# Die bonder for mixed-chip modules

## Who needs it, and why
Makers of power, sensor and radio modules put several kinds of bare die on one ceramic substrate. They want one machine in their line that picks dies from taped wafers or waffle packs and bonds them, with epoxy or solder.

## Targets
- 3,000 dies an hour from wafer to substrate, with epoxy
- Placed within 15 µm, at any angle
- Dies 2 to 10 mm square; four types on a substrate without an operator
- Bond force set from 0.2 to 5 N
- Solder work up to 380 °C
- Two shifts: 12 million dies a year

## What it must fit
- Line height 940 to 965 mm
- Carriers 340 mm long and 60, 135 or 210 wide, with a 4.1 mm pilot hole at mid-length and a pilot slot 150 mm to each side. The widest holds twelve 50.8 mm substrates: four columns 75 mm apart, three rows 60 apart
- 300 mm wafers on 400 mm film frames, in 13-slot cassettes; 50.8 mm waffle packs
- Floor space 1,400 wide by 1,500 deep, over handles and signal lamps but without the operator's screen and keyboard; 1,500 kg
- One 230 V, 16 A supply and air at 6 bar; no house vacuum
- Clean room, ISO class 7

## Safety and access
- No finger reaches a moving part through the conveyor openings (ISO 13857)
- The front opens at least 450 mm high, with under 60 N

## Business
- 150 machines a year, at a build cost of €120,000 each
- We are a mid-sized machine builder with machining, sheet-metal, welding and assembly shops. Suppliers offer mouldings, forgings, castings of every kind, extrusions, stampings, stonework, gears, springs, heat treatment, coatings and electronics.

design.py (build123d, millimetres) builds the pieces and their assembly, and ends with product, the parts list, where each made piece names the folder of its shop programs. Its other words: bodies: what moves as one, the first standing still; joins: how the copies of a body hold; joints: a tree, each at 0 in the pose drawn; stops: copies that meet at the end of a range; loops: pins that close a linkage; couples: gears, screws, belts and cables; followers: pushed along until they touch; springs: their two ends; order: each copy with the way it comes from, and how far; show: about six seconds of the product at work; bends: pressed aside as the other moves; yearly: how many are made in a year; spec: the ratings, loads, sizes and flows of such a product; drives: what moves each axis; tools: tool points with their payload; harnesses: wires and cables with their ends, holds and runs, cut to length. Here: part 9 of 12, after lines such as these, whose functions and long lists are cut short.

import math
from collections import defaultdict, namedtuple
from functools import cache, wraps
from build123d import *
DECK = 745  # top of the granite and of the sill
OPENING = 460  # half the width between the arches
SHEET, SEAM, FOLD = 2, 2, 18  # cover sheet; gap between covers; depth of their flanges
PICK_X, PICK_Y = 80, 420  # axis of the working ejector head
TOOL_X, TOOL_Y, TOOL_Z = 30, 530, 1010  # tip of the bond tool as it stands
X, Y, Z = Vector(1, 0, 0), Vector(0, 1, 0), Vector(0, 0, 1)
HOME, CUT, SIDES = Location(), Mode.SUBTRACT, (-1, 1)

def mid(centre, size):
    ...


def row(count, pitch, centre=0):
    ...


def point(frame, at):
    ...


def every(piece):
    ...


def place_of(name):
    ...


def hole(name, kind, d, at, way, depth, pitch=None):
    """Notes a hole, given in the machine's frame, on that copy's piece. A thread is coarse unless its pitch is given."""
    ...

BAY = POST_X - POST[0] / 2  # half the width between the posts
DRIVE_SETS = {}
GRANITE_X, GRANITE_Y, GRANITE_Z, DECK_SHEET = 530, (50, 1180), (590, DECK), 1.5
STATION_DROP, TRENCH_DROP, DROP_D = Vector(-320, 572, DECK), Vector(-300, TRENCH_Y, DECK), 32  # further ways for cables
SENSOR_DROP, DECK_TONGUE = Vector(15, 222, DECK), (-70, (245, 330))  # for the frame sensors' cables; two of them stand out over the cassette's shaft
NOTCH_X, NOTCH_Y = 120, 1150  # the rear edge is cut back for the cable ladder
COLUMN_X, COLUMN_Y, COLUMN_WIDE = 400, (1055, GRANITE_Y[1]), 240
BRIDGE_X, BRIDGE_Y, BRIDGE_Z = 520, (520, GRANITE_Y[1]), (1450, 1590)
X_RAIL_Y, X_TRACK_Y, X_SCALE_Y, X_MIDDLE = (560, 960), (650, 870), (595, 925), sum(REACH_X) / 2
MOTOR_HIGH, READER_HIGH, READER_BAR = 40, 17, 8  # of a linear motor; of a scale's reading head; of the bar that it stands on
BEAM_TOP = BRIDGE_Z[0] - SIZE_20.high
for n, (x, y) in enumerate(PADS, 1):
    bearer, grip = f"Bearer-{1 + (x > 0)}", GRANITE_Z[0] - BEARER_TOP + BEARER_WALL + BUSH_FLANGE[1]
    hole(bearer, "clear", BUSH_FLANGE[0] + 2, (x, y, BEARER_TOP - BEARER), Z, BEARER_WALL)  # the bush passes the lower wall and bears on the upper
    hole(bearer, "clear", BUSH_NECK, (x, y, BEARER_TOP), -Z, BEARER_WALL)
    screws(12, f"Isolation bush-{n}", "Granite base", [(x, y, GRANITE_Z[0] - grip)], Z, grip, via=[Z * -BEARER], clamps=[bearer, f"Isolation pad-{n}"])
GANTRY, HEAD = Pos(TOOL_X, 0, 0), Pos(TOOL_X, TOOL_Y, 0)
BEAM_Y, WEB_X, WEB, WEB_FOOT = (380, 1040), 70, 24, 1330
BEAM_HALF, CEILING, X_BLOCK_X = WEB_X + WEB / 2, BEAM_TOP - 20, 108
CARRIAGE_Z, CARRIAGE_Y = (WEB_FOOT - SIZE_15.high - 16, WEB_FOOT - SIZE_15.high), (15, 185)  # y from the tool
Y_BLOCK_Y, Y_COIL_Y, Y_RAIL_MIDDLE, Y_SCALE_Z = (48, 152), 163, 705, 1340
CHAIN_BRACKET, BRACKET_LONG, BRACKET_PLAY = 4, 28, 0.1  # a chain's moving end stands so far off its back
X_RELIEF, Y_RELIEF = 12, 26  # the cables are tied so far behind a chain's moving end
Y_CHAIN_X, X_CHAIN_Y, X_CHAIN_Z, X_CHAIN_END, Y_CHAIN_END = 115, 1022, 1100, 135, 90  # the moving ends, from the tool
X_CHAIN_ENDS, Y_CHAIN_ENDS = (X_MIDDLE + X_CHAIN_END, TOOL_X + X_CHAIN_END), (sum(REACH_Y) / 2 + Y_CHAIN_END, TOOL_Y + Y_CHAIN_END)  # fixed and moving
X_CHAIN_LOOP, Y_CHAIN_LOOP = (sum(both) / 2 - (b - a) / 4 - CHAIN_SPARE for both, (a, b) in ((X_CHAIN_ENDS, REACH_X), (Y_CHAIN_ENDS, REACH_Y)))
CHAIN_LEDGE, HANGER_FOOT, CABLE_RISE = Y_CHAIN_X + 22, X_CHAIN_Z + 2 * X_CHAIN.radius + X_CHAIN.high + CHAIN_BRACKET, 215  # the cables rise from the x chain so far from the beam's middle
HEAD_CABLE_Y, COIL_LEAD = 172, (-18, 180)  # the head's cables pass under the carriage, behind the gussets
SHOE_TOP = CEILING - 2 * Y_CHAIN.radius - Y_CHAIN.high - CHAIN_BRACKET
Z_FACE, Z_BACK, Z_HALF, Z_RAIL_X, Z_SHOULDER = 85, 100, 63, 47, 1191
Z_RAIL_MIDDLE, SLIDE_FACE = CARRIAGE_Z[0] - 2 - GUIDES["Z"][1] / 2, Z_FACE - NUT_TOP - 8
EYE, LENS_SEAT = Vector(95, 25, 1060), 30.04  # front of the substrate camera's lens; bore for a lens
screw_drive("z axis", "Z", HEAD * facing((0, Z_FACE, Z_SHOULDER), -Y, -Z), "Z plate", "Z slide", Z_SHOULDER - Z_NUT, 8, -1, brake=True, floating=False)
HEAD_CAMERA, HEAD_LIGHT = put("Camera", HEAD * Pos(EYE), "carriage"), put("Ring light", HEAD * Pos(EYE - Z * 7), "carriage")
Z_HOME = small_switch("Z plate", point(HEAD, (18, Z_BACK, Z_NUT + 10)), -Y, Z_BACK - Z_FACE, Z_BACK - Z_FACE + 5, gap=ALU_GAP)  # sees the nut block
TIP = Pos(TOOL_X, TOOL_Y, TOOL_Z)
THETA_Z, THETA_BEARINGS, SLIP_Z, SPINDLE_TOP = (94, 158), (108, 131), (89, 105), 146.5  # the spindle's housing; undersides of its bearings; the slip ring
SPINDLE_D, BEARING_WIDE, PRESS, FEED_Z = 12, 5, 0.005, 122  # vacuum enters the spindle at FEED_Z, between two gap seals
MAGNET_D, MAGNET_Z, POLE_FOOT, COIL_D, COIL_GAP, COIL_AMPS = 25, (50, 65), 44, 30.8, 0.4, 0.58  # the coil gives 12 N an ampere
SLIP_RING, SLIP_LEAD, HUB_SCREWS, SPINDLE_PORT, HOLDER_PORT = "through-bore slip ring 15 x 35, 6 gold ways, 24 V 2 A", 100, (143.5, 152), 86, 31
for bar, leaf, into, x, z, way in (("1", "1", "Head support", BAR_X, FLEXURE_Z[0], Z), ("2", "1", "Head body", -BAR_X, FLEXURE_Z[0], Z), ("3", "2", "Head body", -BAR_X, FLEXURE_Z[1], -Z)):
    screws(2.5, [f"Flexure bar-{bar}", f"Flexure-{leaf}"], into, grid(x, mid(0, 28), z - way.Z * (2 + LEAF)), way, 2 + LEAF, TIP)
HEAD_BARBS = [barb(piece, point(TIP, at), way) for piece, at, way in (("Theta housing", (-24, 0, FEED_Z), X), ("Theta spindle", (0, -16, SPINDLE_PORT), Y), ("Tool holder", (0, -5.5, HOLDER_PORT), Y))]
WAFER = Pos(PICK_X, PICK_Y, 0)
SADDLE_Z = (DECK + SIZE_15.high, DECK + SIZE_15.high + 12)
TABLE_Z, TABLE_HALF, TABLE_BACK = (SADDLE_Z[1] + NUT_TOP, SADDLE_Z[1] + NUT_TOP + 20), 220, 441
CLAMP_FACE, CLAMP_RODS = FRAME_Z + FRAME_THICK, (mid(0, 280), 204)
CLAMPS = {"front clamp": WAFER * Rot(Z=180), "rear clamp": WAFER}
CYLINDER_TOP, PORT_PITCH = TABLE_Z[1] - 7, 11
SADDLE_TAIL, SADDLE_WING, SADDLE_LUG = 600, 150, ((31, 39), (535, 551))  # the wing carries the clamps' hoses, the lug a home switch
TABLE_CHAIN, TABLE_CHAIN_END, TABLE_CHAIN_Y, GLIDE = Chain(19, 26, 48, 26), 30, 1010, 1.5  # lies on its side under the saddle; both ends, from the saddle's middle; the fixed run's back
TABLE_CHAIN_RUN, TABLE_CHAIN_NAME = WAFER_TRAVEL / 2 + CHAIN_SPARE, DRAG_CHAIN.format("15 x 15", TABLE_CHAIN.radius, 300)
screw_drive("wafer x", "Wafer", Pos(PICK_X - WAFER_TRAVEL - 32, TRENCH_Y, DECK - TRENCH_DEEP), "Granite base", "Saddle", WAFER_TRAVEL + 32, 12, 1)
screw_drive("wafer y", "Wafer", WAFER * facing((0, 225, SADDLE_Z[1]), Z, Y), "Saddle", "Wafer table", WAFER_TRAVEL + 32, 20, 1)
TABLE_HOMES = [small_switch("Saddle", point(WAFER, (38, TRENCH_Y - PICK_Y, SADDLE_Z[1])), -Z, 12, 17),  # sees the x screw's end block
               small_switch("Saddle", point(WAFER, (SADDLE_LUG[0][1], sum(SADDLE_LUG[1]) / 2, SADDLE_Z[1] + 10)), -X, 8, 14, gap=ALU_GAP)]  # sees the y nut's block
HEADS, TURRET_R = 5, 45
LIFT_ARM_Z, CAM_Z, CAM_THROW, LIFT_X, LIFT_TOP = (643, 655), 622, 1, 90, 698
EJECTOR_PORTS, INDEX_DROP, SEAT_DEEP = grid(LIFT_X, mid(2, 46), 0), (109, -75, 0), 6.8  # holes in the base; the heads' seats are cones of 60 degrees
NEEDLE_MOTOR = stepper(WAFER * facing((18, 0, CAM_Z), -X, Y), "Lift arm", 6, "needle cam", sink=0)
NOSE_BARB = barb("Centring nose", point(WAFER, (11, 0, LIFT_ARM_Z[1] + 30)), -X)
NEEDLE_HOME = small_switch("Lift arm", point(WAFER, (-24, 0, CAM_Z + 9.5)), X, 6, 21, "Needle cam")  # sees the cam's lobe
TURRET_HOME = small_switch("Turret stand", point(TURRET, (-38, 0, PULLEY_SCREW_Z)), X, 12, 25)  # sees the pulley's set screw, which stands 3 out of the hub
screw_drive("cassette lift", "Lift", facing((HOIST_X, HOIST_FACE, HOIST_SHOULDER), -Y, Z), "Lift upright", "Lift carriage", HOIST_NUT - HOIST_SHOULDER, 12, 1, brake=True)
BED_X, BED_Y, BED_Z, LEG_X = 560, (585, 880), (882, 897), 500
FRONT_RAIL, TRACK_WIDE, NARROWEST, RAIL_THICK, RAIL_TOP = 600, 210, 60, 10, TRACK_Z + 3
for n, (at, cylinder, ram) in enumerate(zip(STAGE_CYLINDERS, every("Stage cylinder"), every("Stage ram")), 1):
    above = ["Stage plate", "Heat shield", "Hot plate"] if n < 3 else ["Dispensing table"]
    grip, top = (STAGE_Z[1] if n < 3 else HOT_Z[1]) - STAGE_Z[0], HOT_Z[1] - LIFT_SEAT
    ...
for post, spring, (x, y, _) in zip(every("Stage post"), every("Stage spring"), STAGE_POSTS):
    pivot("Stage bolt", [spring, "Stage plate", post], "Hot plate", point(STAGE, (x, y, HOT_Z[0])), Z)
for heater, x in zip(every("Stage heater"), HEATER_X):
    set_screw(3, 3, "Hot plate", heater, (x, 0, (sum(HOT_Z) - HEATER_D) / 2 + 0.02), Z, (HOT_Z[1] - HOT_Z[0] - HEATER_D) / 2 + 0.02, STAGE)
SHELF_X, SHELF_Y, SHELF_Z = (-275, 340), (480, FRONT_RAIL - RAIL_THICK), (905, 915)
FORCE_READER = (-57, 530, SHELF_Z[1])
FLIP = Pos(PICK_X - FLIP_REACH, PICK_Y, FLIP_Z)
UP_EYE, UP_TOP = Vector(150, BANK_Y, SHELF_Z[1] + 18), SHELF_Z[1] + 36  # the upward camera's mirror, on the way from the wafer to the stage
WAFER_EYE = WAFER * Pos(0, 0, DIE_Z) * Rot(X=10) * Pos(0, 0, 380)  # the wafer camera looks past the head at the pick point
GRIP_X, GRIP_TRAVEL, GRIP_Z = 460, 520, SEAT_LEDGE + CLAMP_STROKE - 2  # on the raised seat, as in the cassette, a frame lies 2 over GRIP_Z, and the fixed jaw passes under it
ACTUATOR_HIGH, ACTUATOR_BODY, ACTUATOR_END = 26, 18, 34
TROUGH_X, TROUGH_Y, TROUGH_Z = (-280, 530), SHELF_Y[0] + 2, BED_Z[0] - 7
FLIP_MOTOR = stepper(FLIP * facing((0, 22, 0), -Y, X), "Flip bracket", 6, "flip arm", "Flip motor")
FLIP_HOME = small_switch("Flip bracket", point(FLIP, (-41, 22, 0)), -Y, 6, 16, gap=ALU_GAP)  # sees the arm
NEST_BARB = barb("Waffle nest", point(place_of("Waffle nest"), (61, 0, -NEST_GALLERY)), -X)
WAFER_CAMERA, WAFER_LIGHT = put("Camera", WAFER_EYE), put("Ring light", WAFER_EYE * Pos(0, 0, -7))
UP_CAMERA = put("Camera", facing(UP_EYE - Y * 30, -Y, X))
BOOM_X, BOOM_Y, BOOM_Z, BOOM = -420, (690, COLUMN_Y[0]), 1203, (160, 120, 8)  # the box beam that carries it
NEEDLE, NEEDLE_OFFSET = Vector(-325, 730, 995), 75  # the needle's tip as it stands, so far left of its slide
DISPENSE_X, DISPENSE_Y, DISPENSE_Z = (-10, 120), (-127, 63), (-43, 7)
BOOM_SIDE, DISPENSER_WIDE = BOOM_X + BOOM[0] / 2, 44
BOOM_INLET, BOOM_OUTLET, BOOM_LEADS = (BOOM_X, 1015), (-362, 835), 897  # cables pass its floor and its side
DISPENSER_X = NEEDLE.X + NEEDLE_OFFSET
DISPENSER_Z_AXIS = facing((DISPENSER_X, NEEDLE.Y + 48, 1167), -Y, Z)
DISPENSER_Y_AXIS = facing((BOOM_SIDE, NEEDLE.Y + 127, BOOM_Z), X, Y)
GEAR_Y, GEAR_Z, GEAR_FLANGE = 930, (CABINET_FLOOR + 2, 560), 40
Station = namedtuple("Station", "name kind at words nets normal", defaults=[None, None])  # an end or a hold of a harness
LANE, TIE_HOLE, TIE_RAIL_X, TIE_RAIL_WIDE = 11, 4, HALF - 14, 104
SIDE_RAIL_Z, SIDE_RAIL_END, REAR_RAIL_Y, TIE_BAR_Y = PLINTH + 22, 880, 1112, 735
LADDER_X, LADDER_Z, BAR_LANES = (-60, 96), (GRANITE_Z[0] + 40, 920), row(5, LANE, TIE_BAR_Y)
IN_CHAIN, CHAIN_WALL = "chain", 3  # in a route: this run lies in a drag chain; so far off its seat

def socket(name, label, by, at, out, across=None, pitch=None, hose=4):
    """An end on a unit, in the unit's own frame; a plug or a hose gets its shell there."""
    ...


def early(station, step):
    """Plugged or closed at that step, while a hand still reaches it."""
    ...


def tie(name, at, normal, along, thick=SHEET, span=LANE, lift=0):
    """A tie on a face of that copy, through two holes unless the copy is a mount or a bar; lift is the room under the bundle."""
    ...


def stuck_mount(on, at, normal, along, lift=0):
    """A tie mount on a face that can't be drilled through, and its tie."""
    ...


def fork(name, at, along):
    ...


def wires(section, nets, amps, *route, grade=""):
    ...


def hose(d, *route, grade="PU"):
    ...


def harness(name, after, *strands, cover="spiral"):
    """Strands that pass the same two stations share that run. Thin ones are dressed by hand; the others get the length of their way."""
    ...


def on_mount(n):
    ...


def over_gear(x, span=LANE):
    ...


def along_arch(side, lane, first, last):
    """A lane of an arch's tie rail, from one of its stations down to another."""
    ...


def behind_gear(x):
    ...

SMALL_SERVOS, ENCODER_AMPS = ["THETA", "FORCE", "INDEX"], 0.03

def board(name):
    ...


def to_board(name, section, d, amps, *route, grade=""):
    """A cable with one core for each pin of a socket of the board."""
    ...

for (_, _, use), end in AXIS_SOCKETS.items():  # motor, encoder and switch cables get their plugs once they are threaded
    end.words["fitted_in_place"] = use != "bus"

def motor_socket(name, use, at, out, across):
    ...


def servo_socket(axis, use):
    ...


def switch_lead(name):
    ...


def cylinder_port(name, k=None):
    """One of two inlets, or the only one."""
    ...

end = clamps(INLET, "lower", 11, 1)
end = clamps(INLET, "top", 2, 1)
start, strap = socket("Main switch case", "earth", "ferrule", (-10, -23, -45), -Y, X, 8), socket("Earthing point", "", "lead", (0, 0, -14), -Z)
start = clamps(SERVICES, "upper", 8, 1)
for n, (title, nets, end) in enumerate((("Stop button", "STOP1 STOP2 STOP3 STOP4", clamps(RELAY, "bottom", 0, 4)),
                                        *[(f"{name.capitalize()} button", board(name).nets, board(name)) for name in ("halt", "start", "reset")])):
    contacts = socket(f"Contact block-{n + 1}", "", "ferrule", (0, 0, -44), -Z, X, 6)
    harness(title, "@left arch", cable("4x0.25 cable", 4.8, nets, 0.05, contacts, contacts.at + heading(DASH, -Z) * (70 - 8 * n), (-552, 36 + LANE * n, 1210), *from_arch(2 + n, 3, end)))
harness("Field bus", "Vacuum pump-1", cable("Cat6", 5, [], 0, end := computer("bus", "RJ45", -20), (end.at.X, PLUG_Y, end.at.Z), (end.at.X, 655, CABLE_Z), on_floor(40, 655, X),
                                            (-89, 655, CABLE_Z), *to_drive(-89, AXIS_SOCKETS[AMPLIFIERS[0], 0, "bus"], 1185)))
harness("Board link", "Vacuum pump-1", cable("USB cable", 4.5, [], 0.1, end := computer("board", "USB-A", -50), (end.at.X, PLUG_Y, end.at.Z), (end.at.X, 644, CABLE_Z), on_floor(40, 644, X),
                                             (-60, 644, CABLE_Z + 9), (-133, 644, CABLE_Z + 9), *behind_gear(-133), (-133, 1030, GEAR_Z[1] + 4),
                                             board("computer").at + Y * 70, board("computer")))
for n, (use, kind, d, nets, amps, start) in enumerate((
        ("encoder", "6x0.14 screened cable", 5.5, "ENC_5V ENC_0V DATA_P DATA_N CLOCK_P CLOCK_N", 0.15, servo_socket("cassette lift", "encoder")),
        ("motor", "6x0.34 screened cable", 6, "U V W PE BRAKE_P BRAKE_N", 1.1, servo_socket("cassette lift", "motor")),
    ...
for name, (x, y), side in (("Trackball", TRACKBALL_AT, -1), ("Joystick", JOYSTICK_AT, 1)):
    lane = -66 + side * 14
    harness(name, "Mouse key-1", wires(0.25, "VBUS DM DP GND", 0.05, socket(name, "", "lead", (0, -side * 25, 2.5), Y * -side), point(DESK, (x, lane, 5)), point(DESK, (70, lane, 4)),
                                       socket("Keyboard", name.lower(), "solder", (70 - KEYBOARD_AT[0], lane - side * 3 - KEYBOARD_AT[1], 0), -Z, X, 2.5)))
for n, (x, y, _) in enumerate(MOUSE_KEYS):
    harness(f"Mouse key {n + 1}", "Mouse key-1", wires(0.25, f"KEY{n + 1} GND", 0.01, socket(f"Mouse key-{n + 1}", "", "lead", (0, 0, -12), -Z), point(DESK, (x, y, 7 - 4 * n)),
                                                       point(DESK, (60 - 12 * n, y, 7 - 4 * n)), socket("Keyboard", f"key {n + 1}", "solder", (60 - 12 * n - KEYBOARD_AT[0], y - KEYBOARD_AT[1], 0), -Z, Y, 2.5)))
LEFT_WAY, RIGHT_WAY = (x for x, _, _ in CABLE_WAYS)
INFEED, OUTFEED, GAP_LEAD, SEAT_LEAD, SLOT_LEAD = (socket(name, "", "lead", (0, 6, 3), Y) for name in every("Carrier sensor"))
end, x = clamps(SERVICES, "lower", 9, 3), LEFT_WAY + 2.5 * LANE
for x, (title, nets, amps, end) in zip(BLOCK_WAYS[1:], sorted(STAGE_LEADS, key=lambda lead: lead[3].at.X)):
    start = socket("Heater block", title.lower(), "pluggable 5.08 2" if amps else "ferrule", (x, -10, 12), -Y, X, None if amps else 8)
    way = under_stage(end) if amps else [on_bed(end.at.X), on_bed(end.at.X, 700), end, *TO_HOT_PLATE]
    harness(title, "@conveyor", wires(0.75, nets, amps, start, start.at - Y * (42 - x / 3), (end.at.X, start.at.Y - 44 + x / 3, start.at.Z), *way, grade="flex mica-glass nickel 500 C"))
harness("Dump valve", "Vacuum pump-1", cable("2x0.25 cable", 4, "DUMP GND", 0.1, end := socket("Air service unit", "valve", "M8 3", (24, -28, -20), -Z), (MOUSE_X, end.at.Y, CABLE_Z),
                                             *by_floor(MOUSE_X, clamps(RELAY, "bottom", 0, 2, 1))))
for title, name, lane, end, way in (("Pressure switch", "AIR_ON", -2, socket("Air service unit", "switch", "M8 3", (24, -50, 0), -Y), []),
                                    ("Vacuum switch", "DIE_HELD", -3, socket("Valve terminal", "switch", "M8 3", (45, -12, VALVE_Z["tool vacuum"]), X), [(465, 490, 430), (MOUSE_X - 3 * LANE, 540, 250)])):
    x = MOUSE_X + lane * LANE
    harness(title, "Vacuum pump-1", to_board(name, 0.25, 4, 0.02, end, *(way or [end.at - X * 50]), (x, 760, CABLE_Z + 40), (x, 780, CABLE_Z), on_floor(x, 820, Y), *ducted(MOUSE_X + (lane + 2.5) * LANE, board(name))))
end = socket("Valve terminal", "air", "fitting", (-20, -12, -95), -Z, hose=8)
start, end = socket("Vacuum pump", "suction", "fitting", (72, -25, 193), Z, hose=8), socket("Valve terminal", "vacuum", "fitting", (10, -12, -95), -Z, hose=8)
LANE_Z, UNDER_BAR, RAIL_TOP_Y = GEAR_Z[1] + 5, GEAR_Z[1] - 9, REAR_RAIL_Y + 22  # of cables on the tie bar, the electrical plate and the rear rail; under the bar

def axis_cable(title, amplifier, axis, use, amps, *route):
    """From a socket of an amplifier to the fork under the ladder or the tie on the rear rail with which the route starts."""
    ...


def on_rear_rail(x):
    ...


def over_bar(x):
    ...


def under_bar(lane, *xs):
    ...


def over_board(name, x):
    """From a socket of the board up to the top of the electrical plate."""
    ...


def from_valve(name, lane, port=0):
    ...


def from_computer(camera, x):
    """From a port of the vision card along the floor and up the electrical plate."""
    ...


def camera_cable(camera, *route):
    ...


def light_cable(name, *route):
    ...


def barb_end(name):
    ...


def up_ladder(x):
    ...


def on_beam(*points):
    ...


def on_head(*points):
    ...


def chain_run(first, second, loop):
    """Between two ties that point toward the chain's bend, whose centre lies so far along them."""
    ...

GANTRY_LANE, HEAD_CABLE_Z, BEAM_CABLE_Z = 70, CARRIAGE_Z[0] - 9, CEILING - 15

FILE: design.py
LADDER_FORK, *TO_BEAM = [
    *up_ladder(GANTRY_LANE), (GANTRY_LANE, NOTCH_Y + 13, 1000), (255, NOTCH_Y, X_CHAIN_Z + 16), (255, X_CHAIN_Y, X_CHAIN_Z + 16),
    *chain_run(tie("Chain tray", (X_CHAIN_ENDS[0] + 25, X_CHAIN_Y, X_CHAIN_Z), Z, -X, span=2 * LANE, lift=CHAIN_WALL),
               tie("X chain end", (X_CHAIN_ENDS[1] + X_RELIEF, X_CHAIN_Y - 2, HANGER_FOOT - CHAIN_BRACKET), -Z, -X, thick=0, lift=CHAIN_WALL), -X_CHAIN_LOOP),
    *on_beam((CABLE_RISE, X_CHAIN_Y + 4, HANGER_FOOT - 15)), tie("Chain hanger", point(GANTRY, (CABLE_RISE, BEAM_Y[1], HANGER_FOOT + 53)), -Y, Z, 3, 2 * LANE),
    *on_beam((CABLE_RISE - 4, BEAM_Y[1] - 11, BEAM_CABLE_Z)), fork("beam", point(GANTRY, (195, 970, BEAM_CABLE_Z)), Y)]
TO_SHOE = [*TO_BEAM, tie("Beam plate", point(GANTRY, (Y_CHAIN_X, 800, CEILING)), -Z, Y, BEAM_TOP - CEILING, 2 * LANE),
           *chain_run(tie("Beam plate", point(GANTRY, (Y_CHAIN_X, Y_CHAIN_ENDS[0] + 25, CEILING)), -Z, -Y, BEAM_TOP - CEILING, 2 * LANE, lift=CHAIN_WALL),
                      tie("Y chain end", point(HEAD, (Y_CHAIN_X, Y_CHAIN_END + Y_RELIEF, SHOE_TOP + CHAIN_BRACKET)), Z, -Y, thick=0, lift=CHAIN_WALL), -Y_CHAIN_LOOP)]
TO_CARRIAGE = [*TO_SHOE, *on_head((Y_CHAIN_X, HEAD_CABLE_Y, HEAD_CABLE_Z)), tie("Carriage", point(HEAD, (42, HEAD_CABLE_Y, CARRIAGE_Z[0])), -Z, X, 16, 14)]
TO_CAMERA = [*TO_SHOE, *on_head((Y_CHAIN_X, 160, HEAD_CABLE_Z), (Z_HALF + 8, 170, 1225)), tie("Z gusset-2", point(HEAD, (Z_HALF, Z_BACK + 30, 1225)), X, Y, 12)]
SLIDE_MOUNT, SLIDE_TIE = stuck_mount("Z slide", point(HEAD, (-Z_HALF - 2, SLIDE_FACE + 12, 1200)), -X, Z)
TO_SLIDE = [*TO_CARRIAGE, *on_head((-73, HEAD_CABLE_Y, HEAD_CABLE_Z), (-70, 128, HEAD_CABLE_Z)), tie("Z gusset-1", point(HEAD, (-Z_HALF, 134, 1200)), -X, Z, 12),
            *on_head((-69, 134, 1078), (-75, SLIDE_FACE + 12, 1078)), SLIDE_TIE, *on_head((-75, SLIDE_FACE + 12, 1238), (-64, -14, 1238)), fork("head", point(HEAD, (-64, -14, 1205)), Z)]
TO_COILS = [*TO_BEAM, fork("x motors", point(GANTRY, (172, 880, BEAM_TOP + 7)), Y)]
TO_FRONT_COIL = [*TO_COILS, early(tie("Beam plate", point(GANTRY, (Y_CHAIN_X, 760, BEAM_TOP)), Z, Y, BEAM_TOP - CEILING), "Reading head")]
X_LEADS = [socket(name, "", "lead", (73, 30, 28), X) for name in every("X coil")]
READER_LEADS = [socket(name, "", "lead", (18, 0, 11), X) for name in every("Reading head")]
Z_LEADS = [servo_socket("z axis", use) for use in ("motor", "encoder")]
OVER_DRIVES = [over_gear(GANTRY_LANE), on_rear_rail(GANTRY_LANE), (GANTRY_LANE, NOTCH_Y + 18, LANE_Z)]


def along_rear_rail(name):
    start, y, z = board(name), REAR_RAIL_Y + SHEET, GEAR_Z[1] - 24
    return [start, (start.at.X, y + 5, start.at.Z), (start.at.X, y + 5, z), *[tie("Rear tie rail", (x, y, z), Y, X) for x in (-350, -145, -40)], (10, y + 8, z), (GANTRY_LANE, NOTCH_Y + 22, z)]


def reader_tie(end):
    return early(tie("Beam plate", (end.at.X + 90, end.at.Y, BEAM_TOP), Z, X, BEAM_TOP - CEILING), "Reading head")


harness("Gantry", "@gantry",
        axis_cable("X1", 3, 0, "motor", 2.3, LADDER_FORK, *TO_FRONT_COIL, X_LEADS[0].at + X * 42, X_LEADS[0]),
        axis_cable("X1", 3, 0, "scale", 0, LADDER_FORK, *TO_FRONT_COIL, *on_beam((Y_CHAIN_X + 12, X_SCALE_Y[0], BEAM_TOP + 4)), READER_LEADS[0]),
        axis_cable("X2", 3, 1, "motor", 2.3, LADDER_FORK, *TO_COILS, X_LEADS[1].at + X * 99, X_LEADS[1]),
        axis_cable("X2", 3, 1, "scale", 0, LADDER_FORK, *TO_BEAM, *on_beam((200, X_SCALE_Y[1], BEAM_CABLE_Z), (175, X_SCALE_Y[1], BEAM_TOP + 4)), reader_tie(READER_LEADS[1]), READER_LEADS[1]),
        axis_cable("Y", 4, 0, "motor", 2.3, LADDER_FORK, *TO_CARRIAGE, *on_head((*COIL_LEAD, HEAD_CABLE_Z)), socket("Y coil", "", "lead", (COIL_LEAD[1] - Y_COIL_Y, COIL_LEAD[0], MOTOR_HIGH), Z)),
        axis_cable("Y", 4, 0, "scale", 0, LADDER_FORK, *TO_CARRIAGE, *on_head((-32, 178, HEAD_CABLE_Z)), (READER_LEADS[2].at.X, TOOL_Y + 182, Y_SCALE_Z), READER_LEADS[2]),
        *[axis_cable("Z", 2, 1, use, 1.1, LADDER_FORK, *TO_CARRIAGE, (end.at.X, TOOL_Y + 180, HEAD_CABLE_Z), (end.at.X, TOOL_Y + 182, end.at.Z), end) for use, end in zip(("braked motor", "encoder"), Z_LEADS)],
        axis_cable("Z", 2, 1, "home", 0, LADDER_FORK, *TO_CARRIAGE, *on_head((14, HEAD_CABLE_Y, HEAD_CABLE_Z)), switch_lead(Z_HOME).at + Y * 30, switch_lead(Z_HOME)),
        camera_cable(HEAD_CAMERA, *from_computer("head camera", GANTRY_LANE), behind_gear(GANTRY_LANE)[-2], *OVER_DRIVES, *TO_CAMERA, *on_head((70, 100, 1225), (EYE.X, 60, 1252), (EYE.X, EYE.Y, 1252))),
        light_cable("head", *along_rear_rail("head light"), *TO_CAMERA, *on_head((70, 108, 1225), (EYE.X + 4, 84, 1200), (EYE.X, 80, EYE.Z + 4)), socket(HEAD_LIGHT, "", "lead", (0, 27, 11), Y)),
        *[to_board(name, 0.14, 4.5, 1.2, *along_rear_rail(name), *TO_SLIDE, (TOOL_X - 62, TOOL_Y - 4, end.at.Z), end, grade="robot")
          for name, end in (("THETA", socket("Theta motor case", "", "lead", (-20, 0, -10), -X)), ("FORCE", socket("Slip ring stator", "", "lead", (-17.5, 0, SLIP_LEAD), -X)))],
        hose(4, *from_valve("tool vacuum", 3), *under_bar(3, 270, 140), (GANTRY_LANE, BAR_LANES[3], UNDER_BAR - 9), (GANTRY_LANE, 790, UNDER_BAR - 9), (GANTRY_LANE, 850, LANE_Z), *OVER_DRIVES,
             *TO_SLIDE, point(TIP, (-62, -4, FEED_Z)), barb_end(HEAD_BARBS[0])), cover="ties")
coil_nets, encoder_nets = board("FORCE").nets[:2], board("FORCE").nets[2:]
for title, nets, amps, way, reach, end in (("Voice coil", coil_nets, COIL_AMPS, Y, 27, socket("Voice coil", "", "solder", (0, COIL_D / 2, 0.8), Y, X, 2)),
                                           ("Force encoder", encoder_nets, ENCODER_AMPS, X, 29, socket("Force encoder", "", "lead", (20, 0, 1.6), X))):
    start = socket("Slip ring rotor", title.lower(), "lead", way * 10 + Z * (SLIP_Z[0] + 2.5), way)
    harness(title, "@bond head", wires(0.14, nets, amps, start, start.at + way * (reach - 10), *[end.at + Y * (reach - COIL_D / 2)] * (way == Y), end, grade="PTFE flex"))
start, end = (barb_end(name) for name in HEAD_BARBS[1:])
harness("Tool hose", "@bond head", hose(3, start, start.at - Y * 17, end.at - Y * 27, end))

# ---------------------------------------------------------------- wafer table
for use, x, lane, y in (("motor", -67, 2, 7), ("encoder", -67 + LANE, 1, -7)):
    drop = TRENCH_DROP + (-y, y, 0)
    harness(f"Wafer x {use}", "@saddle", axis_cable(
        "WX", 0, 1, use, 1.1, on_rear_rail(x), over_gear(x), (x, 860, LANE_Z), (x, 800, UNDER_BAR - 9), (x, BAR_LANES[lane], UNDER_BAR - 6), *under_bar(lane, -140, -220),
        (drop.X, BAR_LANES[lane], UNDER_BAR - 4), (drop.X, drop.Y, UNDER_BAR - 8), drop + Z * 6, socket(DRIVE_SETS["wafer x"]["case"], use, "lead", (y, 0, -82), -Z)))


def on_saddle(x, y, along):
    return early(tie("Saddle", point(WAFER, (x, y, SADDLE_Z[1])), Z, along, 12), "@wafer y motor")


def under_table(x, y, along=Y, **more):
    return early(tie("Wafer table", point(WAFER, (x, y, TABLE_Z[0])), -Z, along, 20, **more), "Stretch ring")


def on_wafer(*points):
    return [point(WAFER, p) for p in points]


x, chain_x, chain_z, saddle_z, table_z = RIGHT_WAY - 28, TABLE_CHAIN_END + 25, place_of("Table chain").position.Z, SADDLE_Z[1] + 6, TABLE_Z[0] - 3
fixed_y, moving_y = (TABLE_CHAIN_Y - TABLE_CHAIN.high / 2 - k * TABLE_CHAIN.radius - PICK_Y for k in (0, 2))
GLIDE_MOUNT, GLIDE_TIE = stuck_mount("Glide sheet", (PICK_X + chain_x, TABLE_CHAIN_Y + 2, chain_z + 1), -Y, -X, lift=1)
TO_SADDLE = [(x, 1090, LANE_Z), fork("granite", (x, 1090, 640), Z), (x, 1100, chain_z + 4), *on_wafer((135, fixed_y, chain_z)),
             *chain_run(early(GLIDE_TIE, "Table chain"), early(tie("Saddle", point(WAFER, (SADDLE_WING - 15, moving_y, SADDLE_Z[0])), -Z, -X, 12, lift=CHAIN_WALL), "Saddle"),
                        TABLE_CHAIN_RUN - TABLE_CHAIN_END - PICK_X),
             *on_wafer((205, moving_y, chain_z + 6), (205, 378, saddle_z + 2)), on_saddle(125, 375, X)]
TO_TABLE = [*under_bar(4, 270), (x, BAR_LANES[4], UNDER_BAR), (x, 800, UNDER_BAR), (x, 860, LANE_Z), over_gear(x), *TO_SADDLE, *on_wafer((80, 375, saddle_z)), on_saddle(80, 410, Y),
            *on_wafer((80, 560, saddle_z), (140, 560, table_z - 2)), under_table(140, 410)]
TO_Y_MOTOR = [on_rear_rail(x), *TO_SADDLE, *on_wafer((72, 375, saddle_z)), on_saddle(72, 280, Y)]
harness("Saddle", "@wafer table",
        *[axis_cable("WY", 4, 1, use, 1.1, *TO_Y_MOTOR, on_saddle(72, 185, Y), end.at + X * 52, end)
          for use, z in (("motor", -14), ("encoder", -60)) for end in [socket(DRIVE_SETS["wafer y"]["case"], use, "lead", (-20, -6, z), -X)]],
        axis_cable("WX", 0, 1, "home", 0, *TO_Y_MOTOR, *on_wafer((70, 245, saddle_z), (62, 232, saddle_z + 22)), switch_lead(TABLE_HOMES[0]).at + Z * 14, switch_lead(TABLE_HOMES[0])),
        axis_cable("WY", 4, 1, "home", 0, on_rear_rail(x), *TO_SADDLE, *on_wafer((55, 375, saddle_z - 3)), on_saddle(55, 440, Y), *on_wafer((55, 470, saddle_z - 4), (76, 510, saddle_z - 3)),
                   switch_lead(TABLE_HOMES[1]).at + X * 20, switch_lead(TABLE_HOMES[1])),
        hose(4, *from_valve("frame seat", 4, 1), *TO_TABLE, *on_wafer((140, 370, table_z), (92, 290, table_z - 2)), (end := cylinder_port("Clamp cylinder-2", 0)).at - X * 30, end),
        hose(4, *from_valve("frame seat", 4), *TO_TABLE, *on_wafer((140, 370, table_z), (172, 290, table_z)), under_table(172, 232), under_table(176, 115),
             under_table(176, -115), *on_wafer((176, -150, table_z), (92, -160, table_z - 2)), (end := cylinder_port("Clamp cylinder-1", 1)).at - X * 30, end), cover="ties")

for n, (name, at) in enumerate(CLAMPS.items()):
    ties = [under_table(*tuple(point(WAFER.inverse() * at, (x, CLAMP_RODS[1] + PORT_PITCH / 2, 0)))[:2], X, span=14, lift=-4.9) for x in mid(0, -110 * SIDES[n])]
    harness(f"{name.capitalize()} link", "Stretch ring-1", hose(4, cylinder_port(f"Clamp cylinder-{n + 1}", n), *ties, cylinder_port(f"End cylinder-{n + 1}")))

# ---------------------------------------------------------------- ejector
x, base_z, SAG = -260, GRANITE_Z[0] - 15, 470  # what rides on the lift hangs down so far
TO_EJECTOR = [(x, 850, LANE_Z + 4), (-30, 800, LANE_Z + 8), over_bar(-30)]
BASE_MOUNT, BASE_TIE = stuck_mount("Ejector base", point(WAFER, (-30, 58, base_z)), -Z, Y)
UNDER_BASE = [*TO_EJECTOR, (-30, 660, LANE_Z), (PICK_X - 30, 540, base_z - 9), BASE_TIE]
harness("Ejector", "@base",
        to_board("INDEX", 0.14, 4.5, 0.8, *over_board("INDEX", x), *UNDER_BASE, *on_wafer((-30, -30, base_z - 9), (*INDEX_DROP[:2], base_z - 25), (*INDEX_DROP[:2], 690)),
                 early(socket("Index motor case", "", "JST PH 6", (13, 0, -58), X, Z), "Index motor case"), grade="flex"),
        to_board("TURRET_HOME", 0.14, 3, 0.02, *over_board("TURRET_HOME", x), *UNDER_BASE, *on_wafer((-30, 20, base_z - 9), (-58, -TURRET_R, base_z - 15)),
                 switch_lead(TURRET_HOME).at - X * 17, switch_lead(TURRET_HOME), grade="flex"),
        to_board("NEEDLE", 0.14, 4, 0.67, *over_board("NEEDLE", x), *TO_EJECTOR, (-30, 670, LANE_Z), *on_wafer((0, 110, SAG), (38, 0, SAG)),
                 socket(NEEDLE_MOTOR[0], "", "lead", (0, 14, -20), Y), grade="robot"),
        to_board("NEEDLE_HOME", 0.14, 3, 0.02, *over_board("NEEDLE_HOME", x), *TO_EJECTOR, (-30, 670, LANE_Z), *on_wafer((-75, 110, SAG), (-58, 0, SAG)),
                 switch_lead(NEEDLE_HOME).at - X * 24, switch_lead(NEEDLE_HOME), grade="robot"), cover="ties")
harness("Ejector switch", "@base",
        to_board("EJECTOR_DOWN", 0.14, 3, 0.02, *over_board("EJECTOR_DOWN", x), *UNDER_BASE, *on_wafer((-24, -26, base_z - 9), (INDEX_DROP[0] - 4, INDEX_DROP[1] + 4, base_z - 22), (INDEX_DROP[0] - 4, INDEX_DROP[1] + 4, 650), (LIFT_X + 8, -50, 650)),
                 socket("Ejector cylinder", "switch", "lead", (8, -28, 60), -Y), grade="flex"))
TO_LIFT = [*under_bar(1, 270), (210, BAR_LANES[1], UNDER_BAR)]
harness("Ejector hoses", "@base",
        *[hose(4, *from_valve("ejector lift", 1, k), *TO_LIFT, (200, 560, base_z - 30), (end.at.X, end.at.Y + 60, base_z - 40), end.at - Z * 50, end)
          for k, (_, y, _) in enumerate(EJECTOR_PORTS) for end in [socket("Ejector cylinder", f"port {k + 1}", "fitting", (0, y - 2, 0), -Z)]],
        hose(4, *from_valve("ejector vacuum", 1), *TO_LIFT, *on_wafer((70, 140, SAG), (40, 28, SAG), (40, 28, 665)), barb_end(NOSE_BARB).at + X * 22, barb_end(NOSE_BARB)))

# ---------------------------------------------------------------- frame sensors
STONE_MOUNTS, STONE_TIES = zip(*[stuck_mount("Granite base", (-30, y, GRANITE_Z[0]), -Z, Y) for y in (520, 290)])
DECK_MOUNTS, DECK_TIES = zip(*[stuck_mount("Deck sheet", (at, SENSOR_DROP.Y, DECK + DECK_SHEET), Z, X) for at in (90, 320)])
TO_DECK = [*TO_EJECTOR, (-30, 660, LANE_Z), (-30, 580, GRANITE_Z[0] - 9), *STONE_TIES, (-30, SENSOR_DROP.Y + 20, base_z - 5), (SENSOR_DROP.X, SENSOR_DROP.Y, base_z - 15), fork("deck", SENSOR_DROP - Z * 20, Z)]
harness("Frame sensors", "@base", *[to_board(name, 0.14, 3, 0.03, *over_board(name, x), *TO_DECK, SENSOR_DROP + Z * 12, *way, grade="flex") for name, way in (
    ("FRAME_GAP", [GAP_LEAD.at + X * 35, GAP_LEAD]), ("FRAME_SEATED", [*DECK_TIES, SEAT_LEAD]), ("FRAME_SLOT", [SENSOR_DROP + Z * 38, SLOT_LEAD.at + Z * 28, SLOT_LEAD]))], cover="ties")

# ---------------------------------------------------------------- stations, gripper and upward camera
x, shelf_y, shelf_z, trough_z = STATION_DROP.X - 15, SHELF_Y[1] - 14, SHELF_Z[1] + 5, TROUGH_Z + 3.3
IN_DROP = [fork("under the drop", STATION_DROP - Z * 140, Z), fork("over the drop", STATION_DROP + Z * 30, Z)]
SHELF_TIES = [tie("Station shelf", (at, shelf_y, SHELF_Z[1]), Z, X, 10) for at in (-265, -100, 130, 330)]
UNDER_GRANITE = [*under_bar(0, 20, -220), (-275, BAR_LANES[0], UNDER_BAR - 4), (STATION_DROP.X, STATION_DROP.Y, UNDER_BAR - 30), *IN_DROP]


def along_shelf(ties):
    return [(STATION_DROP.X, STATION_DROP.Y, shelf_z + 2), *SHELF_TIES[:ties]]


def to_drop(name):
    return [*over_board(name, x), over_bar(x), (x, 670, LANE_Z), (STATION_DROP.X, STATION_DROP.Y, UNDER_BAR), *IN_DROP]


def station_hose(name, *route):
    return hose(4, *from_valve(name, 0), *under_bar(0, 210), *UNDER_GRANITE, *route)


TIP_LEAD = socket("Needle sensor", "", "lead", (10, -RAIL_THICK - 4, 4), X)
TROUGH_LANES = (TROUGH_Y + 70, TROUGH_Y + 21)  # the hose lies in the first and rolls into the second
harness("Stations", "@conveyor",
        *[to_board(name, 0.14, d, amps, *to_drop(name), *along_shelf(ties), *way, end, grade=grade) for name, d, amps, grade, ties, way, end in (
            ("GRIP", 4, 0.67, "flex", 4, [], socket("Gripper actuator", "motor", "lead", (-41, 30, 7), -X)),
            ("GRIP_HOME", 3, 0.02, "flex", 4, [], socket("Gripper actuator", "home", "lead", (-41, 30, 15), -X)),
            ("NEEDLE_TIP", 3, 0.03, "flex", 1, [(TIP_LEAD.at.X + 38, shelf_y, shelf_z + 2), TIP_LEAD.at + X * 38], TIP_LEAD),
            ("force reader", 4, 0.02, "screened flex", 2, [(FORCE_READER[0], shelf_y, shelf_z + 7)], socket("Force reader", "", "lead", (0, 14, 12), Y)),
            ("FLIP", 4, 0.67, "flex", 2, [(FLIP.position.X + 9, shelf_y, shelf_z + 3)], socket(FLIP_MOTOR[0], "", "lead", (9, 9, -32), -Z)),
            ("FLIP_HOME", 3, 0.02, "flex", 2, [(switch_lead(FLIP_HOME).at.X, y, shelf_z) for y in (shelf_y, SHELF_Y[0])], switch_lead(FLIP_HOME)))],
        light_cable("dome", *to_drop("dome light"), *along_shelf(2), (UP_EYE.X - 60, shelf_y, shelf_z), (UP_EYE.X - 60, UP_EYE.Y, UP_TOP + 12), socket("Dome light", "", "lead", (-24, 0, 12), -X)),
        camera_cable(UP_CAMERA, *from_computer("upward camera", 92), (92, BAR_LANES[0], UNDER_BAR - 4), *UNDER_GRANITE, *along_shelf(3), (UP_EYE.X + 40, shelf_y, shelf_z),
                     tie("Station shelf", (UP_EYE.X + 40, SHELF_Y[0] + 10, SHELF_Z[1]), Z, Y, 10), UP_EYE + (56, -240, -4), UP_EYE - Y * 240),
        station_hose("flip vacuum", *along_shelf(2), *[(FLIP.position.X, y, shelf_z) for y in (shelf_y, SHELF_Y[0] + 35)], socket(FLIP_MOTOR[0], "port", "fitting", (0, 0, -32), -Z)),
        station_hose("nest vacuum", *along_shelf(4), (362, shelf_y, shelf_z), barb_end(NEST_BARB).at + X * 32, barb_end(NEST_BARB)),
        station_hose("gripper jaw", (STATION_DROP.X + 8, STATION_DROP.Y - 4, trough_z), *[early(tie("Hose trough", (at, TROUGH_LANES[0], TROUGH_Z + 1), Z, X, 1), "Hose trough") for at in row(4, 150, -25)],
                     *[(GRIP_X + 55, y, trough_z) for y in TROUGH_LANES], early(tie("Gripper arm", (GRIP_X, TROUGH_LANES[1], BED_Z[0]), -Z, X, 15), "Gripper arm"),
                     (GRIP_X - 34, TROUGH_LANES[1], BED_Z[0] + 2), (GRIP_X - 34, TROUGH_Y - 6, BED_Z[1] - 2), (GRIP_X - 12, TROUGH_Y - 30, BED_Z[1] - 2),
                     *[tie("Gripper arm", (GRIP_X - 9, y, z), -X, Y, thick=0) for y, z in ((TROUGH_Y - 45, BED_Z[1] - 2), (370, BED_Z[0] + 4))], socket("Gripper case", "", "fitting", (-12, 12, 11.5), Y)), cover="ties")

# ---------------------------------------------------------------- dispenser
x, boom_top = -20, BOOM_Z + BOOM[1] / 2 - BOOM[2]
COLUMN_MOUNT, COLUMN_TIE = stuck_mount("Column-1", (-300, COLUMN_Y[0], 990), -Y, X)
DISPENSER_FORK, *TO_BOOM = [*up_ladder(x), (x, NOTCH_Y + 11, 990), (-235, COLUMN_Y[0] - 16, 990), COLUMN_TIE, (BOOM_INLET[0] + 10, COLUMN_Y[0] - 18, 990), (*BOOM_INLET, 1090), (*BOOM_INLET, boom_top - 9),
                            early(tie("Dispenser boom", (BOOM_INLET[0], 955, boom_top), -Z, Y, BOOM[2], 2 * LANE), "Boom flange")]
ARM_MOUNT, ARM_TIE = stuck_mount("Dispenser arm", point(place_of("Dispenser arm"), (90, 18, 0)), Vector(1, 20, 0).normalized(), Z)
TO_ARM = [*TO_BOOM, (BOOM_X, BOOM_OUTLET[1] + 35, boom_top - 8), (BOOM_OUTLET[0] + 5, BOOM_OUTLET[1], boom_top - 9), early(tie("Dispenser boom", (BOOM_SIDE - BOOM[2], BOOM_OUTLET[1], BOOM_Z - 29), -X, Z, BOOM[2], lift=3), "Boom flange"),
          (*BOOM_OUTLET, 1030), (ARM_TIE.at.X, ARM_TIE.at.Y + 8, 1030), ARM_TIE]
TO_PLATE = [*TO_ARM, ARM_TIE.at + (0, 8, 95), (DISPENSER_X - 38, DISPENSER_Z_AXIS.position.Y - 5, BOOM_Z + 95), tie("Dispenser plate", (DISPENSER_X - 38, DISPENSER_Z_AXIS.position.Y, BOOM_Z + 42), -Y, Z, 8)]


def dispenser_leads(letter, at, out, apart):
    return [socket(f"Dispenser {letter} actuator", use, "lead", Vector(at) + apart * side, out) for use, side in zip(("motor", "encoder"), SIDES)]


harness("Dispenser", "@dispenser",
        *[axis_cable("DY", 1, 0, use, 0.5, DISPENSER_FORK, *TO_BOOM, (BOOM_X, end.at.Y, end.at.Z), end) for use, y in zip(("motor", "encoder"), mid(35, 10))
          for end in [motor_socket("Dispenser y actuator", use, (BOOM_LEADS - DISPENSER_Y_AXIS.position.Y, y, 0), -Z, X)]],
        *[axis_cable("DX", 1, 1, use, 0.5, DISPENSER_FORK, *TO_ARM, ARM_TIE.at + (0, 16, 38), end.at + Y * 38, end)
          for use, end in zip(("motor", "encoder"), dispenser_leads("x", (95, 38, 0), -Z, X * 6))],
        *[axis_cable("DZ", 2, 0, use, 0.5, DISPENSER_FORK, *TO_PLATE, end)
          for use, end in zip(("braked motor", "encoder"), dispenser_leads("z", (DISPENSE_Z[1] + ACTUATOR_END, 38, 5), X, Y * 3.5))],
        hose(4, *from_valve("dispense", 2), *under_bar(2, 210, 20), (x, BAR_LANES[2], UNDER_BAR), (x, 790, UNDER_BAR), (x, 850, LANE_Z), over_gear(x), on_rear_rail(x), (x, NOTCH_Y + 16, LANE_Z),
             *TO_ARM, ARM_TIE.at + (0, 8, 102), (DISPENSER_X, NEEDLE.Y, BOOM_Z + 102), NEEDLE + (NEEDLE_OFFSET, 0, 129), socket("Syringe", "", "fitting", (14, 0, 129), X, hose=0)), cover="ties")

# ---------------------------------------------------------------- right arch: the two regulators and the wafer camera
x, rack_y, WALL_HOLE = RIGHT_WAY + 2.5 * LANE, BRIDGE_Y[0] - 9, (COLUMN_Y[1] + 7.5, 830)
hole("Arch wall-2", "clear", 20, (OPENING, *WALL_HOLE), X, SHEET)
FROM_TAPS = [(470, 760, 350), fork("valves", (470, 790, 350), Y), tie("Air plate", (BAY - 3, 820, 350), -X, Y, 3), (470, 865, 350), (x, 820, 480), (x, 830, LANE_Z)]
IN_RIGHT_ARCH = [early(at, "Link stop-2") if isinstance(at, Station) else at for at in along_arch(1, 1, 19, 10)]  # tied on the bench
RACK_WAY = [over_gear(x), (x, 1112, LANE_Z + 2), (x, 1112, 790), (x + 10, *WALL_HOLE), (TIE_RAIL_X - 7, *WALL_HOLE), *IN_RIGHT_ARCH, (550, 470, 1650), (550, 505, 1560), on_mount(1)]
ARM_SIDE = PICK_X + 20
TO_WAFER_EYE = [*RACK_WAY, on_mount(2), (ARM_SIDE, rack_y - 6, 1560), (ARM_SIDE + 5, rack_y - 20, BEAM_TOP + 11), tie("Wafer camera arm", (ARM_SIDE, 420, BEAM_TOP + 11), X, Y, thick=0)]
harness("Rack", "@rack",
        *[hose(4, start := socket("Valve terminal", f"{use} {port}", "fitting", (-45, y, z), -X), start.at + Y * 35, *FROM_TAPS, *RACK_WAY, *way,
               (end := socket(name, port, "fitting", (17.5, lift, -38), X)).at + X * 35, end)
          for name, use, y, way in zip(every("Dispense regulator"), ("dispensing air", "blow-off air"), (-7, -17), ([on_mount(2), on_mount(3), (-240, rack_y, 1560)], [(420, rack_y, 1560)]))
          for port, z, lift in (("tap", -85, -6), ("return", 85, 6))],
        camera_cable(WAFER_CAMERA, *from_computer("wafer camera", 114), (x, 843, LANE_Z), *TO_WAFER_EYE, (ARM_SIDE + 10, 330, BEAM_TOP + 13), point(WAFER_EYE, Z * 195)),
        light_cable("wafer", *over_board("wafer light", -400), (-400, 850, LANE_Z), (-400, 800, UNDER_BAR), (-400, BAR_LANES[4], UNDER_BAR), *under_bar(4, -300, -140, 20, 140),
                    (x, BAR_LANES[4], UNDER_BAR - 6), (x, 800, UNDER_BAR), (x, 850, LANE_Z), *TO_WAFER_EYE, (ARM_SIDE + 4, 362, BEAM_TOP + 11),
                    tie("Wafer camera arm", (ARM_SIDE, 352, 1375), X, Z, thick=0), point(WAFER_EYE, (48, 0, 4)), socket(WAFER_LIGHT, "", "lead", (27, 0, 11), X)), cover="ties")


# ================================================================ order of assembly
def way_in(way, travel):
    return {"path": way} if isinstance(way, list) else {"from": way, "travel": travel}
